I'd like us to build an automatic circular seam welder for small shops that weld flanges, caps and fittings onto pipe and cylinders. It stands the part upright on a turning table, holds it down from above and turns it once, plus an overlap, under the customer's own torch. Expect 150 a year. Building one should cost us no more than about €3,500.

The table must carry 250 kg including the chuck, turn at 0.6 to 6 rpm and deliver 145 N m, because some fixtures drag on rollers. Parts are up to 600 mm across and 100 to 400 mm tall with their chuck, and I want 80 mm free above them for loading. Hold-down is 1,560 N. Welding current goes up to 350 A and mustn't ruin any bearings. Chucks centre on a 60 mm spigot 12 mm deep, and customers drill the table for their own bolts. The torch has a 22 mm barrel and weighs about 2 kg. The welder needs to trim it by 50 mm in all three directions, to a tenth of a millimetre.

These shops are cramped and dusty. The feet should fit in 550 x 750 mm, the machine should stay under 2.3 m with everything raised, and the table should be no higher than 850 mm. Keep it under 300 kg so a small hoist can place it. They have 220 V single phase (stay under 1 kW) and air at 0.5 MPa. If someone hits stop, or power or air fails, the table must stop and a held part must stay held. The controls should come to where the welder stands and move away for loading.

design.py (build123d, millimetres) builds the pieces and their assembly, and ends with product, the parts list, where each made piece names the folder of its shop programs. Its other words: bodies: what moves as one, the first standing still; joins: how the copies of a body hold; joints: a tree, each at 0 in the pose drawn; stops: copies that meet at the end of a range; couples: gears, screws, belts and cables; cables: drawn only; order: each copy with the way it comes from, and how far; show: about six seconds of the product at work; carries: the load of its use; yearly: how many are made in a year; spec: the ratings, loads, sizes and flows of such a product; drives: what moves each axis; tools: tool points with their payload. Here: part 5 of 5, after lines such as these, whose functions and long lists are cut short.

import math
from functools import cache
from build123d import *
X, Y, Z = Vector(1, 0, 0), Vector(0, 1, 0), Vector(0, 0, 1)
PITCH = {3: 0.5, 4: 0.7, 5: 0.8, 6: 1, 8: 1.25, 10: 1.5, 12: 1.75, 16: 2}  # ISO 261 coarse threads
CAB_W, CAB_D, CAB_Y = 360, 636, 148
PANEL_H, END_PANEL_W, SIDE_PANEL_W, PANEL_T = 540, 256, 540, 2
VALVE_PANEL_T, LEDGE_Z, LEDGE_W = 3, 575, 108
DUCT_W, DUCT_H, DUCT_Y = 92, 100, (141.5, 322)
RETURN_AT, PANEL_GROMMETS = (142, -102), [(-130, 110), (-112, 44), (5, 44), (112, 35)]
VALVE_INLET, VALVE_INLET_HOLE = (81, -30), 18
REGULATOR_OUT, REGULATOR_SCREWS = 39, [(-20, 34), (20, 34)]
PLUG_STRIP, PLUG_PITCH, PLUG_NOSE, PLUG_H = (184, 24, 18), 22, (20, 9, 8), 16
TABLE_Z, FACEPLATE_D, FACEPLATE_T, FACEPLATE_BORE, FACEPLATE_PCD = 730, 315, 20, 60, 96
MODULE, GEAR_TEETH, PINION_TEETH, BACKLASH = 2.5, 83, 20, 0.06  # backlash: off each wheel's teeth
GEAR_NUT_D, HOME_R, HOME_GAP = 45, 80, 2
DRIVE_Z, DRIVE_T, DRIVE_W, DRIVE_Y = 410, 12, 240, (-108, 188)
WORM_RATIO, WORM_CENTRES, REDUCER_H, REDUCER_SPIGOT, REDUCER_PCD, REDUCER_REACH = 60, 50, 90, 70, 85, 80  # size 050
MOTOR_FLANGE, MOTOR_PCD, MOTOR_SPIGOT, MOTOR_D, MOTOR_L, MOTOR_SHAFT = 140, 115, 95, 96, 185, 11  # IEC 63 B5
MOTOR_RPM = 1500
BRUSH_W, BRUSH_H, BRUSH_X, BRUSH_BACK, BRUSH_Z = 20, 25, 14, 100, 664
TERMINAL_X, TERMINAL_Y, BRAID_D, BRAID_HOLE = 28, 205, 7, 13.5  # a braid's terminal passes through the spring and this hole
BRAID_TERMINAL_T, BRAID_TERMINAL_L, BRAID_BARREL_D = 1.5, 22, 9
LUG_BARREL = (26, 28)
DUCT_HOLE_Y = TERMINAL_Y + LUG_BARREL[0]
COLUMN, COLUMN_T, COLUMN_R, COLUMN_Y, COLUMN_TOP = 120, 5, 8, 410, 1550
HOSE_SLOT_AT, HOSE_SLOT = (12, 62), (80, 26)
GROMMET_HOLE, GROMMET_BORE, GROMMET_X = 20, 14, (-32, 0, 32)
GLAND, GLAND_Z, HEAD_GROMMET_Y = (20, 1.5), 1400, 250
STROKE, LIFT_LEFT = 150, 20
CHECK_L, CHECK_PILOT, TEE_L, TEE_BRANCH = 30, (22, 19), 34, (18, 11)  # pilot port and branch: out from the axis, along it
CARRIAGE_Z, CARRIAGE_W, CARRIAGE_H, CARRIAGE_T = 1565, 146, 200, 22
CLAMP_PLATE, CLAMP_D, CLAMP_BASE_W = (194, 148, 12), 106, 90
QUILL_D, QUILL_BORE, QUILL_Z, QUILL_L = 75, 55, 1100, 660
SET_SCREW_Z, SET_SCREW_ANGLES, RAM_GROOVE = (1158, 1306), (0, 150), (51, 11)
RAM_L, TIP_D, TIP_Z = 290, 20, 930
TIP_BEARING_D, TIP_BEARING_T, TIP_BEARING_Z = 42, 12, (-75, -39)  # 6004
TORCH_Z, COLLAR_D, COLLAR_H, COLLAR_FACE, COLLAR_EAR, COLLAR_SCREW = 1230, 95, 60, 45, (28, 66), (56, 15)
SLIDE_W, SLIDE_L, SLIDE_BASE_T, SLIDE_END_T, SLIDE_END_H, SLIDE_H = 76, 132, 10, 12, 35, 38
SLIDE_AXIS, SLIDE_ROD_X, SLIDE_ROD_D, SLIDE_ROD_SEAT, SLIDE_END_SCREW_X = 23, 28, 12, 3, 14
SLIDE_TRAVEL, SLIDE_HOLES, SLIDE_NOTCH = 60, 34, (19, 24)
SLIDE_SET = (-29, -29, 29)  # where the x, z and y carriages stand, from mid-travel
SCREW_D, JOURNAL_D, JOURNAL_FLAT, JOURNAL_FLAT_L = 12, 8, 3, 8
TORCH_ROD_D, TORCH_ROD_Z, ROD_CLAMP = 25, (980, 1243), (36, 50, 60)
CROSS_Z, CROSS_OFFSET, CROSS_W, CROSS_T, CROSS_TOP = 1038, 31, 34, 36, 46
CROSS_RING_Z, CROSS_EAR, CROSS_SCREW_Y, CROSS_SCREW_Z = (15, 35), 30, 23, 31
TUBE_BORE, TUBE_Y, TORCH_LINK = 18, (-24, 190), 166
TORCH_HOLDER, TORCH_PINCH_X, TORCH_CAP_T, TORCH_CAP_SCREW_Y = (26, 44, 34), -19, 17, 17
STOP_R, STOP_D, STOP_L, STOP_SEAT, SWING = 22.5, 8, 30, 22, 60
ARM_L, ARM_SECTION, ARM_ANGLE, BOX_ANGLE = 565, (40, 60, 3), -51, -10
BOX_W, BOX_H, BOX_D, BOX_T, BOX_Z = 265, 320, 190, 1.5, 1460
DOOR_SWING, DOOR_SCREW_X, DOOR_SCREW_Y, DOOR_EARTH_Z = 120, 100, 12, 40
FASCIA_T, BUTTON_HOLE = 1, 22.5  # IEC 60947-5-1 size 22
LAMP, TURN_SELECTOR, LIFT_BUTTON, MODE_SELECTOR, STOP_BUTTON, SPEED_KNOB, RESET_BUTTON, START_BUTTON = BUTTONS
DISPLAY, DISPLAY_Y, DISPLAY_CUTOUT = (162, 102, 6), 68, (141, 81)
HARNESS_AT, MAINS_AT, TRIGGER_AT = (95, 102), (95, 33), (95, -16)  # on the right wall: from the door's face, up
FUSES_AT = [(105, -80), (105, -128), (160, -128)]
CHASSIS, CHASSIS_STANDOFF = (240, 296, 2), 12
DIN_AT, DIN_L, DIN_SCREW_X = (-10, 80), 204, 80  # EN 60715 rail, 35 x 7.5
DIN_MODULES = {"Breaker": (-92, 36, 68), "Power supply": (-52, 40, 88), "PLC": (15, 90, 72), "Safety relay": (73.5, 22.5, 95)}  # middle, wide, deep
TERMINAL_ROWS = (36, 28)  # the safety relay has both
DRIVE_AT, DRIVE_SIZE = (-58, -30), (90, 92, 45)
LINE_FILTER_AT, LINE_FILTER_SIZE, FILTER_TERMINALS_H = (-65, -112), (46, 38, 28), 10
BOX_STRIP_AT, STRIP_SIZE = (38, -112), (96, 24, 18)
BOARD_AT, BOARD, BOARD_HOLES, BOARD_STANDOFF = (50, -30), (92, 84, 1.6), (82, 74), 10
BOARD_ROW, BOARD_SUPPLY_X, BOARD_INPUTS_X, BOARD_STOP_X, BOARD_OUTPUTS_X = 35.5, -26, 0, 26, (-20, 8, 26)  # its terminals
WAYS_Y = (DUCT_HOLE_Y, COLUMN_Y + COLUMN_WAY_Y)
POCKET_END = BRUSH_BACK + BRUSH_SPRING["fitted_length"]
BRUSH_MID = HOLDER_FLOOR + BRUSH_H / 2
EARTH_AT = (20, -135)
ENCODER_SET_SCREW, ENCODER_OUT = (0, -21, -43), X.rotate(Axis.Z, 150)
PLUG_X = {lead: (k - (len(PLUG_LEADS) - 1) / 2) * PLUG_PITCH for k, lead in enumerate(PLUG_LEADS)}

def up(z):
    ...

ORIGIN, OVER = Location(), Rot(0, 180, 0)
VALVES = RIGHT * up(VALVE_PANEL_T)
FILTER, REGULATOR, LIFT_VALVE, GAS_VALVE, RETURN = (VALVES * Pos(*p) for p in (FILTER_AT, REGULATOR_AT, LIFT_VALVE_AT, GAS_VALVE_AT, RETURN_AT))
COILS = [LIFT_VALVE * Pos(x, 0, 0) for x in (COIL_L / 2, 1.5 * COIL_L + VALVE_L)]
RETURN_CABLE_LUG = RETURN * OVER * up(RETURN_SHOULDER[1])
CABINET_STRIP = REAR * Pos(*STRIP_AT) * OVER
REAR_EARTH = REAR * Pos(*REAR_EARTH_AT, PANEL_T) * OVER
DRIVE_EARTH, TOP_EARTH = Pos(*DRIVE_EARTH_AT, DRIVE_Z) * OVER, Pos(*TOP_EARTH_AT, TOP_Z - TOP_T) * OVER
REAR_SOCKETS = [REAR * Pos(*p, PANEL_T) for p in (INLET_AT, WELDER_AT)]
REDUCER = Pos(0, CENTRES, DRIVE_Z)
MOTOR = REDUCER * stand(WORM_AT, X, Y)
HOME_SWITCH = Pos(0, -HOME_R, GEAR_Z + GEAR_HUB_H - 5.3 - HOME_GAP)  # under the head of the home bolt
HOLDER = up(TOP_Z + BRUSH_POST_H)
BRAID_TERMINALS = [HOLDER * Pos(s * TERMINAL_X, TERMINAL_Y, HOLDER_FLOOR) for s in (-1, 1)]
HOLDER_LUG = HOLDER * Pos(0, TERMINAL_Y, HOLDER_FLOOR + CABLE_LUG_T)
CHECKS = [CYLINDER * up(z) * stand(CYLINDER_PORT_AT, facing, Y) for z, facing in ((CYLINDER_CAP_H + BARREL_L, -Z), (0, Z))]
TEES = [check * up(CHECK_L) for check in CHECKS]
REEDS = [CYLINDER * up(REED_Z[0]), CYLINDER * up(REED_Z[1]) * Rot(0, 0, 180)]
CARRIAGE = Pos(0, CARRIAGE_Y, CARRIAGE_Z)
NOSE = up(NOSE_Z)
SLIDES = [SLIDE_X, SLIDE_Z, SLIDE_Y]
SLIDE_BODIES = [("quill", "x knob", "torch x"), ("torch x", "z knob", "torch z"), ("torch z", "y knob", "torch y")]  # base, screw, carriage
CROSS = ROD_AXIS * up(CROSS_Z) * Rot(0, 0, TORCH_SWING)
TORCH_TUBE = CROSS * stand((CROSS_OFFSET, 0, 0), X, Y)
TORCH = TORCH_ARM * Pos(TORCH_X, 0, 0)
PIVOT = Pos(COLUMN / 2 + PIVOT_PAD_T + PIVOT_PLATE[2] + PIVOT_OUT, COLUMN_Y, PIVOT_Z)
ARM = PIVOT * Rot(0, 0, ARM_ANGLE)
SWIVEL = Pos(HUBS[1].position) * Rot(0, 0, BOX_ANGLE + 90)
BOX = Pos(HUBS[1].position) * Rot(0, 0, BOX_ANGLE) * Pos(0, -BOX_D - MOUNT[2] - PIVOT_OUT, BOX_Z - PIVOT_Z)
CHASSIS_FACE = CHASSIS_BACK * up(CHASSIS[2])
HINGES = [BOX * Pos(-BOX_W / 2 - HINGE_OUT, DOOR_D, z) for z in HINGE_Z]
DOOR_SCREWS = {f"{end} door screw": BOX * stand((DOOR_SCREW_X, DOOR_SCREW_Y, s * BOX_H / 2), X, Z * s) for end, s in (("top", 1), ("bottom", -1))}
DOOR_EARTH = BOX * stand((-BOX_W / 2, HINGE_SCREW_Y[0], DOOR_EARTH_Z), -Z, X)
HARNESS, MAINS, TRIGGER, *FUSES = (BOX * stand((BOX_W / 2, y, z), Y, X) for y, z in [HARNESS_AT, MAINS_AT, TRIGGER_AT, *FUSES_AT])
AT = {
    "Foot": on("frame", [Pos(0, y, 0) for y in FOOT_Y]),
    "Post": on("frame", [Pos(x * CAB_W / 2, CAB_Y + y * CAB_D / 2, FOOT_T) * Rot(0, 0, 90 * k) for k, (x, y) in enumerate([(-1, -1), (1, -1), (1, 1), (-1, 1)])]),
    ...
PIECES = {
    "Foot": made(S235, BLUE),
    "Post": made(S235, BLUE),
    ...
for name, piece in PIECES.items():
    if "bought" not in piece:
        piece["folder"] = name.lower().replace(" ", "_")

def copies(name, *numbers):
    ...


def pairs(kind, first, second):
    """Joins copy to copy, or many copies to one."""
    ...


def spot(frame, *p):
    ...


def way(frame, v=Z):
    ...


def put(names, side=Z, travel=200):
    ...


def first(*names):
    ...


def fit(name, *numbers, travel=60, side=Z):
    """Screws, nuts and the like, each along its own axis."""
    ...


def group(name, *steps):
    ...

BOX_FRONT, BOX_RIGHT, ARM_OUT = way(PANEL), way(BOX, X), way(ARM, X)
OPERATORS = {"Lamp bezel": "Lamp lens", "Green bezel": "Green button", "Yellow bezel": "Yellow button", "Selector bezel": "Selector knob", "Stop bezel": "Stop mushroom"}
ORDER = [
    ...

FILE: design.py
    *group("holder", first("Torch holder"), put("Torch tube", -way(TORCH_TUBE)), put("Torch sleeve", way(TORCH, X)), put("Torch cap", way(TORCH, X)), fit("Torch holder screw"), fit("Torch cap screw")),
    *put("@holder", way(TORCH_TUBE), 60), *fit("Cross clamp screw", 2),
    *group("bracket", first("Pivot plate"), put(copies("Pivot lug", 1, 2), X)), *put("@bracket", X), *fit("Pivot washer"), *fit("Pivot bolt"),
    *group("arm", first("Arm"), put("Pivot hub-1", -ARM_OUT), put("Pivot hub-2", ARM_OUT), fit("Pivot bush")), *put("@arm", X),
    *fit("Stop pin", 1, 2), *fit("Pivot pin", 1, travel=160), *fit("Pin washer", 1), *put("Disc spring-1", -Z, 60), *put("Disc spring-2", -Z, 60), *fit("Pin nut", 1),
    *group("mount", first("Box mount"), put(copies("Pivot lug", 3, 4), -BOX_FRONT)), *put("@mount", BOX_FRONT),
    *fit("Stop pin", 3, 4), *fit("Pivot pin", 2, travel=160), *fit("Pin washer", 2), *put("Disc spring-3", -Z, 60), *put("Disc spring-4", -Z, 60), *fit("Pin nut", 2),
    *group("chassis", first("Chassis"), fit("Chassis nut"), fit("Board standoff", side=-Z), put("DIN rail", BOX_FRONT), fit("DIN rail screw"), *[put(name, BOX_RIGHT, 240) for name in DIN_MODULES],
           put(["Motor drive", "Terminal strip"], BOX_FRONT), put(["Line filter", "Line filter terminals"], BOX_FRONT), fit("Unit screw"), fit("Earth tag", 1), fit("Earth screw", 1), put("Relay board", BOX_FRONT), fit("Board screw")),
    *group("door", first("Door"), fit("Hinge nut", 1, 2, 3, 4), fit("Stud", 4, side=-Z), fit("Earth tag", 5), fit("Stud nut", 4), fit("Door seal"),
           put("Fascia", BOX_FRONT), put(["Display case", "Display keypad", "Display window", "Display glass"], BOX_FRONT), fit("Display screw"),
           *[put(list(pair), BOX_FRONT) for bezel, cap in OPERATORS.items() for pair in zip(copies(bezel), copies(cap))], put("Speed potentiometer", BOX_FRONT), fit("Contact block", side=-Z)),
    *group("box", first("Box shell"), put(copies("Box end"), BOX_FRONT), fit("Hinge nut", 5, 6, 7, 8), fit("Door nut"),
           fit("Chassis standoff", side=-Z), put("@chassis", BOX_FRONT), fit("Chassis screw", travel=200),
           fit("Harness socket"), fit("Mains socket"), fit("Trigger socket"), fit("Fuse holder"),
           [{"put": [nut], "path": [list(BOX_RIGHT * -28), list(BOX_FRONT * 200)]} for nut in ["Harness socket nut-1", *copies("Socket nut", 1, 2), *copies("Fuse holder nut", 3, 2, 1)]],
           put("@door", BOX_FRONT), *[put([f"Hinge box leaf-{k}", f"Hinge door leaf-{k}"], -BOX_RIGHT) for k in (1, 2)], fit("Hinge screw"), fit("Door screw")),
    *put("@box", BOX_FRONT), *fit("Ear screw"), *fit("Harness plug"), *fit("Mains plug"), *fit("Trigger plug"),
    *group("valve panel", first("Valve panel"), fit("Insulator nut"), put(["Filter regulator", "Clamp regulator", "Gas valve"], X), put(["Lift valve", *copies("Lift valve coil")], X),
           fit("Regulator screw"), fit("Regulator nut"), fit("Valve screw"), fit("Gauge"), fit("Pressure switch"), fit("Shut-off valve", travel=30), fit("Air fitting", travel=30), fit("Air elbow", travel=30),
           fit("Panel grommet", travel=20), put("Insulator", X), fit("Insulator washer"), fit("Insulator screw"),
           put("Return bush", -X), put("Return lug", X), fit("Return bolt"), fit("Return cable lug"), fit("Return washer"), fit("Return nut")),
    *put("@valve panel", X), *fit("Valve panel screw"),
    *fit("Lead plug", side=Y, travel=30), *put("Front panel", -Y), *put("Left panel", -X), *fit("Panel screw"),
    {"put": copies("Cable tie"), "in_place": "tied"},
]

JOINS = [
    # MAG fillet and butt welds
    *pairs("weld", copies("Post"), copies("Foot", 1, 1, 2, 2)), *pairs("weld", copies("Post"), ["Top plate-1"]),
    *pairs("weld", copies("End rail", 1, 1, 2, 2, 3, 3, 4, 4), copies("Post", 1, 2, 3, 4, 1, 2, 3, 4)),
    *pairs("weld", copies("Side rail", 1, 1, 2, 2, 3, 3, 4, 4), copies("Post", 1, 4, 2, 3, 1, 4, 2, 3)),
    *pairs("weld", copies("Drive post") + copies("Drum lug") + copies("End rail", 3, 4) + copies("Side rail", 3, 4), ["Top plate-1"]),
    *pairs("weld", copies("End rail", 1, 2) + copies("Side rail", 1, 2), ["Floor-1"]), *pairs("weld", copies("End rail", 1, 2), copies("Foot")),
    *pairs("weld", copies("Post", 3, 4) + copies("End rail", 2, 4), ["Rear panel-1"]),
    *pairs("weld", ["Column foot-1", "Head-1", "Gusset-1", "Pivot pad-1"], ["Column-1"]), *pairs("weld", ["Head flange-1", "Head cap-1", "Gusset-1", "Pivot pad-1"], ["Head-1"]),
    *pairs("weld", copies("Pivot lug"), ["Pivot plate-1"] * 2 + ["Box mount-1"] * 2), *pairs("weld", copies("Pivot hub"), ["Arm-1"]),
    # TIG welds in sheet
    *pairs("weld", copies("Box end"), ["Box shell-1"]),
    *pairs("press", copies("Bearing cup") + ["Upper seal-1", "Spindle seal-1"], ["Spindle housing-1"]), *pairs("press", ["Bearing cone-1", "Seal collar-1", "Faceplate dowel-1"], ["Spindle-1"]),
    *pairs("press", copies("Column dowel") * 2, ["Column foot-1"] * 2 + ["Top plate-1"] * 2), *pairs("press", copies("Flange dowel"), ["Lift base-1"]),
    *pairs("press", copies("Bar dowel"), ["Carriage-1"] * 4 + ["Carriage bar-1"] * 2),
    *pairs("press", copies("Tip bearing inner ring"), ["Tip-1"]), ["Tip seal-1", "Nose-1", "press"],
    *pairs("press", copies("Slide bush"), [c for c in copies("Slide carriage") for _ in range(4)]), *pairs("press", copies("Slide nut"), copies("Slide carriage")),
    *pairs("press", copies("Pivot bush"), copies("Pivot hub", 1, 1, 2, 2)), *pairs("press", copies("Stop pin"), copies("Pivot hub", 1, 1, 2, 2)),
    # Self-clinching parts: the sheet flows into a groove under their heads
    *pairs("press", copies("Chassis standoff"), ["Box shell-1"]), *pairs("press", copies("Board standoff") + copies("Chassis nut"), ["Chassis-1"]),
    *pairs("press", copies("Hinge nut"), ["Door-1"] * 4 + ["Box shell-1"] * 4), *pairs("press", copies("Door nut"), copies("Box end")),
    *pairs("press", copies("Stud"), ["Rear panel-1"] * 3 + ["Door-1"]), *pairs("press", copies("Insulator nut"), ["Valve panel-1"]),
    # Collar, rod, holder and reed switches can be slackened and shifted at set-up; here they are fixed
    ["Torch collar-1", "Quill-1", "clamp"], ["Rod clamp-1", "Torch rod-1", "clamp"], ["Torch holder-1", "Torch tube-1", "clamp"], ["Torch cap-1", "Torch sleeve-1", "clamp"],
    *pairs("clamp", [name + "-1" for name in DIN_MODULES], ["DIN rail-1"]), *pairs("clamp", copies("Reed switch"), copies("Tie rod", 3, 2)), *pairs("glue", copies("Door seal"), ["Door-1"]),
    *pairs("snap", copies("Way grommet"), ["Top plate-1"]), *pairs("snap", copies("Head grommet"), ["Head-1"]), *pairs("snap", copies("Panel grommet"), ["Valve panel-1"]), *pairs("tie", copies("Cable tie"), ["Arm-1"]),
]

# Motion

BODIES = {"frame": []}
for name, places in AT.items():
    for copy, (body, _) in zip(copies(name), places):
        BODIES.setdefault(body, []).append(copy)


def joint(name, kind, base, moves, frame, limits=None, **more):
    return {"name": name, "type": kind, "on": base, "moves": moves, "at": list(spot(frame)), "axis": list(way(frame))} | ({"range": limits} if limits else {}) | more


LEAD = PITCH[SCREW_D]
SLIDE_RANGES = [[-SLIDE_TRAVEL / 2 - z, SLIDE_TRAVEL / 2 - z] for z in SLIDE_SET]
QUILL_RANGE = [CARRIAGE_Z + CLAMP_PLATE[1] / 2 - QUILL_Z - QUILL_L, CARRIAGE_Z - CLAMP_PLATE[1] / 2 - SET_SCREW_Z[1] - 8]
ARM_RANGE = [-SWING - ARM_ANGLE, SWING - ARM_ANGLE]
BOX_RANGE = [ARM_ANGLE + 90 - BOX_ANGLE - SWING, ARM_ANGLE + 90 - BOX_ANGLE + SWING]
UNSCREWED = 10 * 360
CROSS_RANGE = [TORCH_ROD_Z[0] - CROSS_Z - CROSS_RING_Z[0], TORCH_Z + SLIDE_SET[1] - SLIDE_W / 2 - CROSS_Z - CROSS_TOP]

# Buttons, selectors, the speed knob, the regulators' knobs and the valves' sleeves and buttons move within their bought units and have no joints
JOINTS = [
    joint("table", "hinge", "frame", "table", up(TABLE_Z)),
    joint("pinion", "hinge", "frame", "pinion", REDUCER),
    joint("motor", "hinge", "frame", "motor", MOTOR),
    joint("lift", "slide", "frame", "carriage", CARRIAGE, [-LIFT_LEFT, STROKE - LIFT_LEFT]),
    # The quill and what hangs on it weigh 25 kg: the clamp lets go only when its jack screw spreads it. The tip is set down first, and the lift then shifts the clamp along the quill
    joint("quill", "slide", "carriage", "quill", up(CARRIAGE_Z), QUILL_RANGE, holds_by=["Quill clamp-1", "Quill-1"]),
    joint("tip", "hinge", "quill", "tip", NOSE * up(TIP_BEARING_Z[1])),
    *[j for k, (base, knob, carriage) in enumerate(SLIDE_BODIES) for j in (
        joint(knob, "hinge", base, knob, SLIDES[k] * Pos(0, SLIDE_AXIS, 0), [-360 * mm / LEAD for mm in reversed(SLIDE_RANGES[k])], holds_by=[f"Wave washer-{k + 1}", f"Slide end-{2 * k + 1}"]),
        joint(carriage, "slide", base, carriage, SLIDES[k] * Pos(0, SLIDE_AXIS, 0), SLIDE_RANGES[k]))],
    joint("torch swing", "turn-slide", "torch y", "cross clamp", CROSS, {"slide": CROSS_RANGE, "turn": [-180, 180]}, comes_out=True, holds_by=["Cross clamp-1", "Torch rod-1"]),
    joint("torch angle", "turn-slide", "cross clamp", "torch holder", TORCH_TUBE, {"slide": [CROSS_EAR + TORCH_HOLDER[1] / 2 - TORCH_LINK, 5], "turn": [-180, 180]}, comes_out=True, holds_by=["Cross clamp-1", "Torch tube-1"]),
    joint("arm", "hinge", "frame", "arm", PIVOT, ARM_RANGE, holds_by=["Pivot bush-2", "Pivot lug-2"]),
    joint("box", "hinge", "arm", "box", SWIVEL, BOX_RANGE, holds_by=["Pivot bush-3", "Pivot lug-3"]),
    *[joint(name, "screw", "box", name, frame, [0, UNSCREWED], pitch=PITCH[4], comes_out=True) for name, frame in DOOR_SCREWS.items()],
    joint("door", "hinge", "box", "door", HINGES[0], [-DOOR_SWING, 0], after=dict.fromkeys(DOOR_SCREWS, UNSCREWED), holds_by="hand"),
]

STOPS = [
    {"joint": "lift", "at": -LIFT_LEFT, "between": ["Cylinder rod-1", "Cylinder head-1"]},
    {"joint": "lift", "at": STROKE - LIFT_LEFT, "between": ["Cylinder rod-1", "Cylinder cap-1"]},
    {"joint": "quill", "at": QUILL_RANGE[0], "between": ["Quill cap-1", "Quill clamp-1"]},
    {"joint": "quill", "at": QUILL_RANGE[1], "between": ["Ram screw nut-3", "Quill clamp-1"]},
    *[{"joint": SLIDE_BODIES[k][2], "at": SLIDE_RANGES[k][end], "between": [f"Slide carriage-{k + 1}", f"Slide end-{2 * k + 2 - end}"]} for k in range(3) for end in (0, 1)],
    *[{"joint": "arm", "at": at, "between": ["Stop pin-1", "Pivot lug-2"]} for at in ARM_RANGE],
    *[{"joint": "box", "at": at, "between": ["Stop pin-3", "Pivot lug-4"]} for at in BOX_RANGE],
    {"joint": "door", "at": 0, "between": ["Door-1", "Box shell-1"]},
    {"joint": "door", "at": -DOOR_SWING, "between": ["Door-1", "Hinge box leaf-1"]},
]

COUPLES = [
    {"follows": "pinion", "drive": "table", "ratio": -GEAR_TEETH / PINION_TEETH, "between": ["Pinion-1", "Gear-1"]},
    {"follows": "motor", "drive": "pinion", "ratio": WORM_RATIO, "between": ["Reducer worm-1", "Reducer wheel-1"], "unit": True},
    *[{"follows": carriage, "drive": knob, "ratio": -LEAD / 360, "between": [f"Slide nut-{k + 1}", f"Lead screw-{k + 1}"]} for k, (_, knob, carriage) in enumerate(SLIDE_BODIES)],
]

# Cables and hoses


def run(body, frame, *points):
    return [(body, spot(frame, *p)) for p in points]


def fixed(*points):
    return run("frame", ORIGIN, *points)


def cable(d, path, finish="black rubber", bend=0):
    """Lays a cable along a path of corners and rounds each of them."""
    bodies, points = zip(*path)
    legs = [b - a for a, b in zip(points, points[1:])]
    turns = [0] + [math.tan(math.radians(a.get_angle(b)) / 2) for a, b in zip(legs, legs[1:])] + [0]
    room = [leg.length / (a + b + 1e-6) for leg, a, b in zip(legs, turns, turns[1:])]
    through = [(bodies[0], points[0], legs[0])]
    for k in range(1, len(legs)):
        reach = min(bend or 4 * d, room[k - 1], room[k]) * turns[k]
        through += [(bodies[k], points[k] - legs[k - 1].normalized() * reach, legs[k - 1]), (bodies[k], points[k] + legs[k].normalized() * reach, legs[k])]
    through.append((bodies[-1], points[-1], legs[-1]))
    through = [t for t, after in zip(through, through[1:]) if (after[1] - t[1]).length > 1] + through[-1:]
    return {"d": d, "finish": finish, "through": [[body, list(p), list(v.normalized())] for body, p, v in through]}


WAY_Y, PANEL_X = WAYS_Y[1], CAB_W / 2 + VALVE_PANEL_T
AIR, MAINS_WIRE, EARTH_WIRE, SIGNAL_WIRE = "black plastic", "brown plastic", "green plastic", "blue plastic"


def plug(lead, above=70, across=0):
    """Down into a lead's plug on the rear panel."""
    _, h, t = PLUG_STRIP
    x = PLUG_X[lead] + across
    return run("frame", CABINET_STRIP, (x, h / 2 + PLUG_H + above, t / 2), (x, h / 2 + PLUG_H, t / 2))


def column_way(x, y):
    """Through the column's foot and the top plate."""
    return fixed((x, WAY_Y + y, 800), (x, WAY_Y + y, 545))


def along_arm(lane, d, x):
    """From behind the box, along the top of the arm, past the pivot, and through a gland into the back of the column."""
    top = ARM_SECTION[1] / 2 + d / 2 + 0.1
    return (run("box", BOX, (75 + lane, 275 + lane, -125), (60 + lane, 345 + lane, -10)) + run("arm", ARM, (470, lane, top), (215, lane, top))
            + fixed((172, 450 + lane, 1456), (45, 505 + lane, 1572), (x - 20, 570, 1535), (x, 560, GLAND_Z), (x, 400, GLAND_Z), (x, 400, 950)))


def box_loop(lane):
    return run("box", BOX, (205, 180 + lane, -78), (150, 222 + lane, -112))


def rear_socket(k):
    return run("frame", REAR_SOCKETS[k], (0, 90, -60), (0, 0, -60), (0, 0, -18))


def head_way(x):
    """Through a grommet of the head and down the front of the column."""
    return fixed((x, HEAD_GROMMET_Y, 1700), (x, HEAD_GROMMET_Y, 1490), (x, 385, 1490), (x, 385, 950))


def cylinder_hose(lane, outside, valve_x):
    """From the tee at one end of the cylinder, down the column, out at its slot, and along the right wall to the valve."""
    port = run("frame", TEES[lane], (0, 0, TEE_L - 7), (0, 0, TEE_L + 33))
    slot_y, wall_x, low = COLUMN_Y + HOSE_SLOT_AT[0] - 5 + 10 * lane, PANEL_X + 11, 372 - 10 * lane
    way = fixed((20, slot_y, 800), (20, slot_y, 722 - 14 * lane), *outside, (wall_x, 400, low), (wall_x, spot(LIFT_VALVE, valve_x, 0, 0).Y, low))
    return cable(8, port + head_way(GROMMET_X[lane]) + way + run("frame", LIFT_VALVE, (valve_x, 28, 11)), AIR)


def pilot_tube(k):
    """From the tee at one end of the cylinder to the check valve at the other."""
    (branch, branch_z), (pilot, pilot_z) = TEE_BRANCH, CHECK_PILOT
    return cable(4, run("frame", TEES[k], (branch - 5, 0, branch_z), (branch + 25, 0, branch_z), (branch + 55, 3, branch_z - 5))
                 + run("frame", CHECKS[1 - k], (pilot + 55, -3, pilot_z + 5), (pilot + 25, 0, pilot_z), (pilot - 5, 0, pilot_z)), AIR)


def braid(side, rise, at):
    """From a brush through its spring, and in a slack loop to the far side's terminal."""
    x, barrel = side * BRUSH_X, BRAID_BARREL_D / 2
    return cable(BRAID_D, run("frame", HOLDER, (x, BRUSH_BACK + 4, BRUSH_MID), (x, POCKET_END + 25, BRUSH_MID), (x, DUCT_Y[1] - 35, BRUSH_MID + rise), (-side * TERMINAL_X, DUCT_Y[1] - 35, BRUSH_MID + rise))
                 + run("frame", at, (0, BRAID_TERMINAL_L + 15, barrel), (0, BRAID_TERMINAL_L, barrel)), "#c9b27c plastic", 21)


def panel_way(k, y, lead):
    """Through a grommet of the valve panel and back to its plug."""
    return run("frame", VALVES * Pos(*PANEL_GROMMETS[k]), (0, y, 12), (0, y, -25)) + fixed((150 + 5 * k, 220, 300 - 5 * k), (135 + 5 * k, 420, 300 - 5 * k)) + plug(lead, 45 - 12 * k)


def terminal(module, x, row, tier=0):
    """A screw terminal of a unit on the rail, in its upper or lower row."""
    middle, _, deep = DIN_MODULES[module]
    return middle + x, DIN_AT[1] + row * TERMINAL_ROWS[tier], deep - 21


def wire(d, a, b, finish, lane=108):
    """A wire in the box: it rises from each terminal and crosses in front of the units."""
    rise = lambda p: [p, (p[0] - 22, p[1], p[2]), (p[0] - 22, p[1], lane)] if p[0] > 100 else [p, (p[0], p[1], lane)]
    return cable(d, run("box", CHASSIS_FACE, *rise(a), *rise(b)[::-1]), finish)


def door_lead(k, d, a, b):
    """A lead to the door: it crosses to the hinges' side and hangs along them, where it only twists as the door opens."""
    x, z = 4.5 * (k % 3) - 117, 4.5 * (k // 3) + 102
    return cable(d, run("box", CHASSIS_FACE, a, (*a[:2], z), (x, 124, z), (x, 124, z + 38)) + run("door", CHASSIS_FACE, (x, -40, z + 38), (x, -70, z), (*b[:2], z), b), SIGNAL_WIRE)


def earth_wire(k, *path):
    """To the earth stud on the rear panel."""
    return cable(3, [*path, *run("frame", REAR_EARTH, (8 + 3 * k, 0, 45), (8 + 3 * k, 0, PANEL_T + 1))], EARTH_WIRE)


CHASSIS_DEPTH = BOX_D - CHASSIS_STANDOFF - CHASSIS[2]
wall_pin = lambda at, inside=18, dy=0: (BOX_W / 2 - inside, at[1] + dy, CHASSIS_DEPTH - at[0])
contact = lambda at: (at[0] + 8, at[1] + 12, CHASSIS_DEPTH - BOX_T - 46)
drive_way = lambda k: (DRIVE_AT[0] + 9 * k, DRIVE_AT[1] + 8 - DRIVE_SIZE[1] / 2, 19)
strip_way = lambda k: (BOX_STRIP_AT[0] + 6 * k, BOX_STRIP_AT[1] + 6, STRIP_SIZE[2] - 3)
filter_pin = lambda k: (LINE_FILTER_AT[0] + 10 * k - 15, LINE_FILTER_AT[1], LINE_FILTER_SIZE[2] + FILTER_TERMINALS_H)
board_pad = lambda x, row: (BOARD_AT[0] + x, BOARD_AT[1] + row * BOARD_ROW, BOARD_STANDOFF - CHASSIS[2] + BOARD[2])
safety = lambda k, row, tier=0: terminal("Safety relay", 5 * k - 7.5, row, tier)
BOX_EARTH = (EARTH_AT[0] + 13, EARTH_AT[1], 1)

# Electrics. A lead of 3 mm or more in the box has two or more cores
# 220 V, 2 A: inlet on the rear panel, mains cable, mains socket of the box, two-pole breaker C6, line filter.
# Earth: from the inlet to the rear panel's stud, and from there to the top plate and the drive plate; by the mains cable to the chassis, and from there to the door. Every tag lies on bare metal.
# 180 V DC, 1.7 A: motor drive, with its current limit set there. The filter feeds it through fuse 1 (4 A) and the safety relay. It runs the table motor through fuse 2 (2.5 A), the harness and the cabinet's plug strip.
# 24 V, 2.5 A: power supply, through fuse 3 (2.5 A) to the box strip. It feeds PLC, display, safety relay, relay board, encoder and switches.
# Relay board: five PLC outputs switch the lift valve's two coils and the gas valve (harness), and two dry contacts: the weld trigger (through the safety relay and the trigger cable to the welder's socket) and the drive's enable.
# PLC inputs: encoder on the counter, home switch, pressure switch and two reed switches (harness), selectors and green buttons (door leads), drive ready, and the safety relay's signal. Its other outputs: lamp, and the drive's direction. The speed potentiometer goes to the drive.
# The stop button opens the safety relay until the yellow button resets it. Its four contacts cut both mains cores of the motor drive, the weld trigger, and the 24 V of both lift coils. After a reset nothing moves until a green button is pressed.
# The worm then holds the table. The lift valve springs to its middle and vents both lines, so both check valves shut: the lift halts where it is, and clamped work stays clamped. Loss of mains, of a fuse or of air does the same.
# Below 0.4 MPa the pressure switch opens, and the PLC drops the drive's enable and the weld trigger until a green button is pressed.
# The lift goes down only while its button is held, until the lower reed switch reports it clamped.
# The box is closed against fume and grinding dust; its walls shed its 25 W of losses at 12 K of rise.
# Weld return, 350 A: the faceplate's bare face, spindle flange, ring, two brushes, their sleeved 25 mm2 braids, holder, 70 mm2 cable, copper bush, lug on the right wall. Each screwed terminal is metal on metal under a conical washer.
# The nose's insulator breaks the other way round, by tip, column and spindle bearings.
# Shop air plugs into the shut-off valve. For service the tip is set down, that valve is shut and locked, and the check valves' buttons bleed the cylinder. The gas bottle and the torch's hose, which are the user's, plug into the gas valve.
CABLES = [
    cable(12, run("box", HARNESS, (0, 0, 39), (0, 0, 104)) + run("box", BOX, (234, 135, -22)) + box_loop(0) + along_arm(0, 12, GROMMET_X[2]) + column_way(8, 8)
          + run("frame", CABINET_STRIP, (8, 170, 60), (0, -6, 62), (0, -6, PLUG_STRIP[2])), bend=48),
    cable(7, run("box", MAINS, (0, 0, 47), (0, 0, 78)) + run("box", BOX, (222, 130, -30)) + box_loop(10) + along_arm(10, 7, GROMMET_X[1]) + column_way(-8, 12) + fixed((-8, 420, 440), (40, 420, 300)) + rear_socket(0), bend=50),
    cable(6, run("box", TRIGGER, (0, 0, 47), (0, 0, 90)) + box_loop(-10) + along_arm(-10, 6, GROMMET_X[0]) + column_way(-14, 0) + fixed((-40, 410, 440)) + rear_socket(1), bend=50),
    cable(4, run("frame", REEDS[0], (16, -40, 14), (18, -44, 56), (34, -44, 100), (44, -18, 92), (42, 14, 30), (52, 62, -40)) + head_way(GROMMET_X[2] + 3) + column_way(6, -10) + fixed((24, 405, 500)) + plug("clamped", 150), bend=30),
    cable(4, run("frame", REEDS[1], (16, -40, -14), (16, -40, -40), (-12, -46, -80), (-18, -62, -170), (-26, -105, -260)) + head_way(GROMMET_X[2] - 3) + column_way(-2, -12) + fixed((-22, 385, 480)) + plug("raised", 130), bend=30),
    cable(8, run("frame", MOTOR, (-MOTOR_D / 2 - 22, 0, 125), (-MOTOR_D / 2 - 60, 0, 125)) + fixed((-58, 420, 340)) + plug("motor", 80)),
    cable(5, run("frame", up(DRIVE_Z), ENCODER_OUT * 52 - Z * 22, ENCODER_OUT * 100 - Z * 22) + fixed((-87, 420, 370)) + plug("encoder")),
    cable(4, run("frame", HOME_SWITCH, (0, 0, -60), (0, 0, -85)) + fixed((-100, -HOME_R, 350), (-100, 420, 340)) + plug("home switch")),
    earth_wire(0, *run("frame", REAR_SOCKETS[0], (0, -5, -18), (0, -5, -45))),
    earth_wire(1, *run("frame", TOP_EARTH, (13, 0, 1), (13, 0, 25)), *fixed((130, 330, 480), (130, 400, 260))),
    earth_wire(2, *run("frame", DRIVE_EARTH, (13, 0, 1), (13, 0, 25)), *fixed((-80, 200, 300), (-112, 390, 280))),
    *[cable(3, run("frame", COILS[k], (0, 54, 12)) + panel_way(k + 1, 0, lead)) for k, lead in enumerate(("lower", "raise"))],
    cable(3, run("frame", GAS_VALVE, (13, 26, 12), (38, 26, 12), (38, -16, 12)) + panel_way(0, 5.5, "gas")),
    cable(3, run("frame", FILTER, (0, -29, REGULATOR_OUT + 38), (0, -45, REGULATOR_OUT + 38)) + run("frame", VALVES * Pos(*PANEL_GROMMETS[3]), (0, 0, 70), (0, 0, -25)) + fixed((150, 420, 315)) + plug("raise", 47, -6)),
    cable(14, run("frame", HOLDER_LUG * OVER, (0, *LUG_BARREL)) + fixed((0, DUCT_HOLE_Y, 540), (-45, 280, 460)) + run("frame", RETURN_CABLE_LUG, (0, LUG_BARREL[0], 215), (0, *LUG_BARREL)), bend=48),
    braid(1, 11, BRAID_TERMINALS[0]), braid(-1, -2, BRAID_TERMINALS[1]),
    # Air, 8 mm tube: filter regulator, clamp regulator, lift valve, both ends of the cylinder; 4 mm tube: each line opens the other's check valve
    cable(8, run("frame", FILTER, (30, 0, REGULATOR_OUT), (75, 0, REGULATOR_OUT)) + fixed((295, 320, 445), (312, 320, 330), (300, 320, 225), (268, 320, 192), (236, 320, 235), (230, 312, 380), (PANEL_X + 10, 275, 385), (PANEL_X + 10, 200, 390))
          + run("frame", REGULATOR, (75, 0, REGULATOR_OUT), (30, 0, REGULATOR_OUT)), AIR, 150),
    cable(8, run("frame", VALVES * Pos(*PANEL_GROMMETS[0]), (0, 0, REGULATOR_OUT - 10), (0, 0, -45)) + run("frame", LIFT_VALVE * Pos(*VALVE_INLET), (0, 0, -45), (0, 0, 1)), AIR),
    cylinder_hose(0, [(75, 420, 700), (125, 426, 662), (232, 430, 612), (228, 430, 540)], 70),
    cylinder_hose(1, [(75, 426, 682), (125, 500, 610), (175, 505, 520), (200, 485, 420)], 92),
    pilot_tube(0), pilot_tube(1),
    # In the box: mains and motor
    wire(4, wall_pin(MAINS_AT, dy=3), terminal("Breaker", 4, -1), MAINS_WIRE, 112), wire(2.5, wall_pin(MAINS_AT, dy=-4), BOX_EARTH, EARTH_WIRE, 104),
    wire(4, terminal("Breaker", -4, 1), filter_pin(0), MAINS_WIRE), wire(4, filter_pin(1), terminal("Power supply", -12, -1), MAINS_WIRE, 102),
    wire(2.5, filter_pin(3), wall_pin(FUSES_AT[0], 28, 2), MAINS_WIRE, 100), wire(2.5, wall_pin(FUSES_AT[0], 28, -2), safety(3, -1), MAINS_WIRE), wire(2.5, filter_pin(2), safety(2, -1), "light blue plastic", 104),
    wire(4, safety(3, 1), drive_way(-4), MAINS_WIRE, 116), wire(2.5, drive_way(-2), wall_pin(FUSES_AT[1], 28, 2), MAINS_WIRE, 96),
    wire(2.5, wall_pin(FUSES_AT[1], 28, -2), wall_pin(HARNESS_AT, dy=-7), MAINS_WIRE, 114), wire(2.5, drive_way(-1), wall_pin(HARNESS_AT, dy=-4), MAINS_WIRE, 118),
    wire(2.5, BOX_EARTH, wall_pin(HARNESS_AT, dy=-1), EARTH_WIRE, 110),
    cable(2.5, run("box", CHASSIS_FACE, BOX_EARTH, (*BOX_EARTH[:2], 60), (-123, -140, 60), (-123, -140, 145)) + run("door", DOOR_EARTH, (45, 0, 10), (15, 0, BOX_T + 1)), EARTH_WIRE),
    # 24 V and signals
    wire(2, terminal("Power supply", 4, 1), wall_pin(FUSES_AT[2], 28, 2), SIGNAL_WIRE, 106), wire(2, wall_pin(FUSES_AT[2], 28, -2), strip_way(2), SIGNAL_WIRE, 50),
    wire(2, terminal("Power supply", 12, 1), strip_way(-7), SIGNAL_WIRE, 104), wire(3, strip_way(-5), terminal("PLC", -36, 1), SIGNAL_WIRE, 102),
    wire(3, strip_way(0), safety(0, 1), SIGNAL_WIRE, 112), wire(3, strip_way(-2), board_pad(BOARD_SUPPLY_X, 1), SIGNAL_WIRE, 70),
    wire(4, terminal("PLC", 20, -1), board_pad(BOARD_INPUTS_X, 1), SIGNAL_WIRE, 92), wire(4, terminal("PLC", 28, 1), wall_pin(HARNESS_AT, dy=7), SIGNAL_WIRE, 116), wire(3, terminal("PLC", -28, -1), drive_way(3), SIGNAL_WIRE, 84),
    wire(3, board_pad(BOARD_OUTPUTS_X[0], -1), wall_pin(HARNESS_AT, dy=3), SIGNAL_WIRE, 120), wire(3, board_pad(BOARD_OUTPUTS_X[2], -1), drive_way(2), SIGNAL_WIRE, 60),
    wire(3, board_pad(BOARD_OUTPUTS_X[1], -1), safety(1, -1), SIGNAL_WIRE, 104), wire(3, safety(2, 1), wall_pin(TRIGGER_AT), SIGNAL_WIRE, 110),
    wire(3, board_pad(BOARD_STOP_X, 1), safety(1, -1, 1), SIGNAL_WIRE, 96), wire(2, safety(0, 1, 1), terminal("PLC", 36, 1), SIGNAL_WIRE, 96),
    # To the door
    *[door_lead(k, 4, terminal("PLC", 8 * k - 20, 1), contact(at)) for k, at in enumerate([LAMP, TURN_SELECTOR, LIFT_BUTTON, MODE_SELECTOR, START_BUTTON])],
    door_lead(5, 4, terminal("PLC", 36, -1), (0, DISPLAY_Y - 14, CHASSIS_DEPTH + FASCIA_T - 38)), door_lead(6, 4, safety(0, -1), contact(STOP_BUTTON)),
    door_lead(7, 4, safety(1, 1), contact(RESET_BUTTON)), door_lead(8, 4, drive_way(4), contact(SPEED_KNOB)),
]

TABLE_SPEED = MOTOR_RPM / WORM_RATIO * PINION_TEETH / GEAR_TEETH * 6  # degrees a second
PAYLOAD, TABLE_TORQUE, CLAMP_FORCE = 250, 145, 1560

product = {
    "name": "Vertical automatic circular seam welder",
    "yearly": 150,
    "pieces": PIECES,
    "bodies": BODIES,
    "joins": JOINS,
    "joints": JOINTS,
    "stops": STOPS,
    "couples": COUPLES,
    "drives": [
        {"joint": "table", "by": ["Motor stator-1", "Motor rotor-1"], "rated": TABLE_TORQUE, "peak": 195, "speed": round(TABLE_SPEED), "brake": False},  # peak: at the drive's current limit
        {"joint": "lift", "by": ["Cylinder barrel-1", "Cylinder rod-1"], "rated": 1400, "peak": 1680, "speed": 100, "brake": False},  # pulling, at 0.5 and 0.6 MPa
    ],
    "tools": [{"on": "Faceplate-1", "at": [0, 0, TABLE_Z], "payload_kg": PAYLOAD}, {"on": "Torch sleeve-1", "at": list(spot(TORCH)), "payload_kg": 2}],  # the user's torch is taken as 2 kg
    "cables": CABLES,
    "order": ORDER,
    "show": [
        {"move": {"lift": STROKE - LIFT_LEFT}, "seconds": 1},
        {"move": {"lift": -LIFT_LEFT + 5, "quill": -60}, "seconds": 1.2},
        {"move": {"x knob": -20 * 360 / LEAD, "z knob": -12 * 360 / LEAD, "y knob": 30 * 360 / LEAD, "torch angle.turn": -30, "arm": 20}, "seconds": 1.2},
        {"move": {"table": 365, "tip": 365}, "seconds": 3, "steady": True},
        {"move": {"lift": STROKE - LIFT_LEFT}, "seconds": 1},
    ],
    "carries": [{"on": ["Faceplate-1"], "newtons": round(PAYLOAD * 9.81 + CLAMP_FORCE)}],
    "spec": {
        "grams": 250000,
        "volts": 220, "watts": 400,
        "loads": [{"joint": "table", "newton_metres": TABLE_TORQUE}, {"on": "Tip-1", "newtons": CLAMP_FORCE, "way": [0, 0, 1], "at": [0, 0, TIP_Z]}],
    },
}
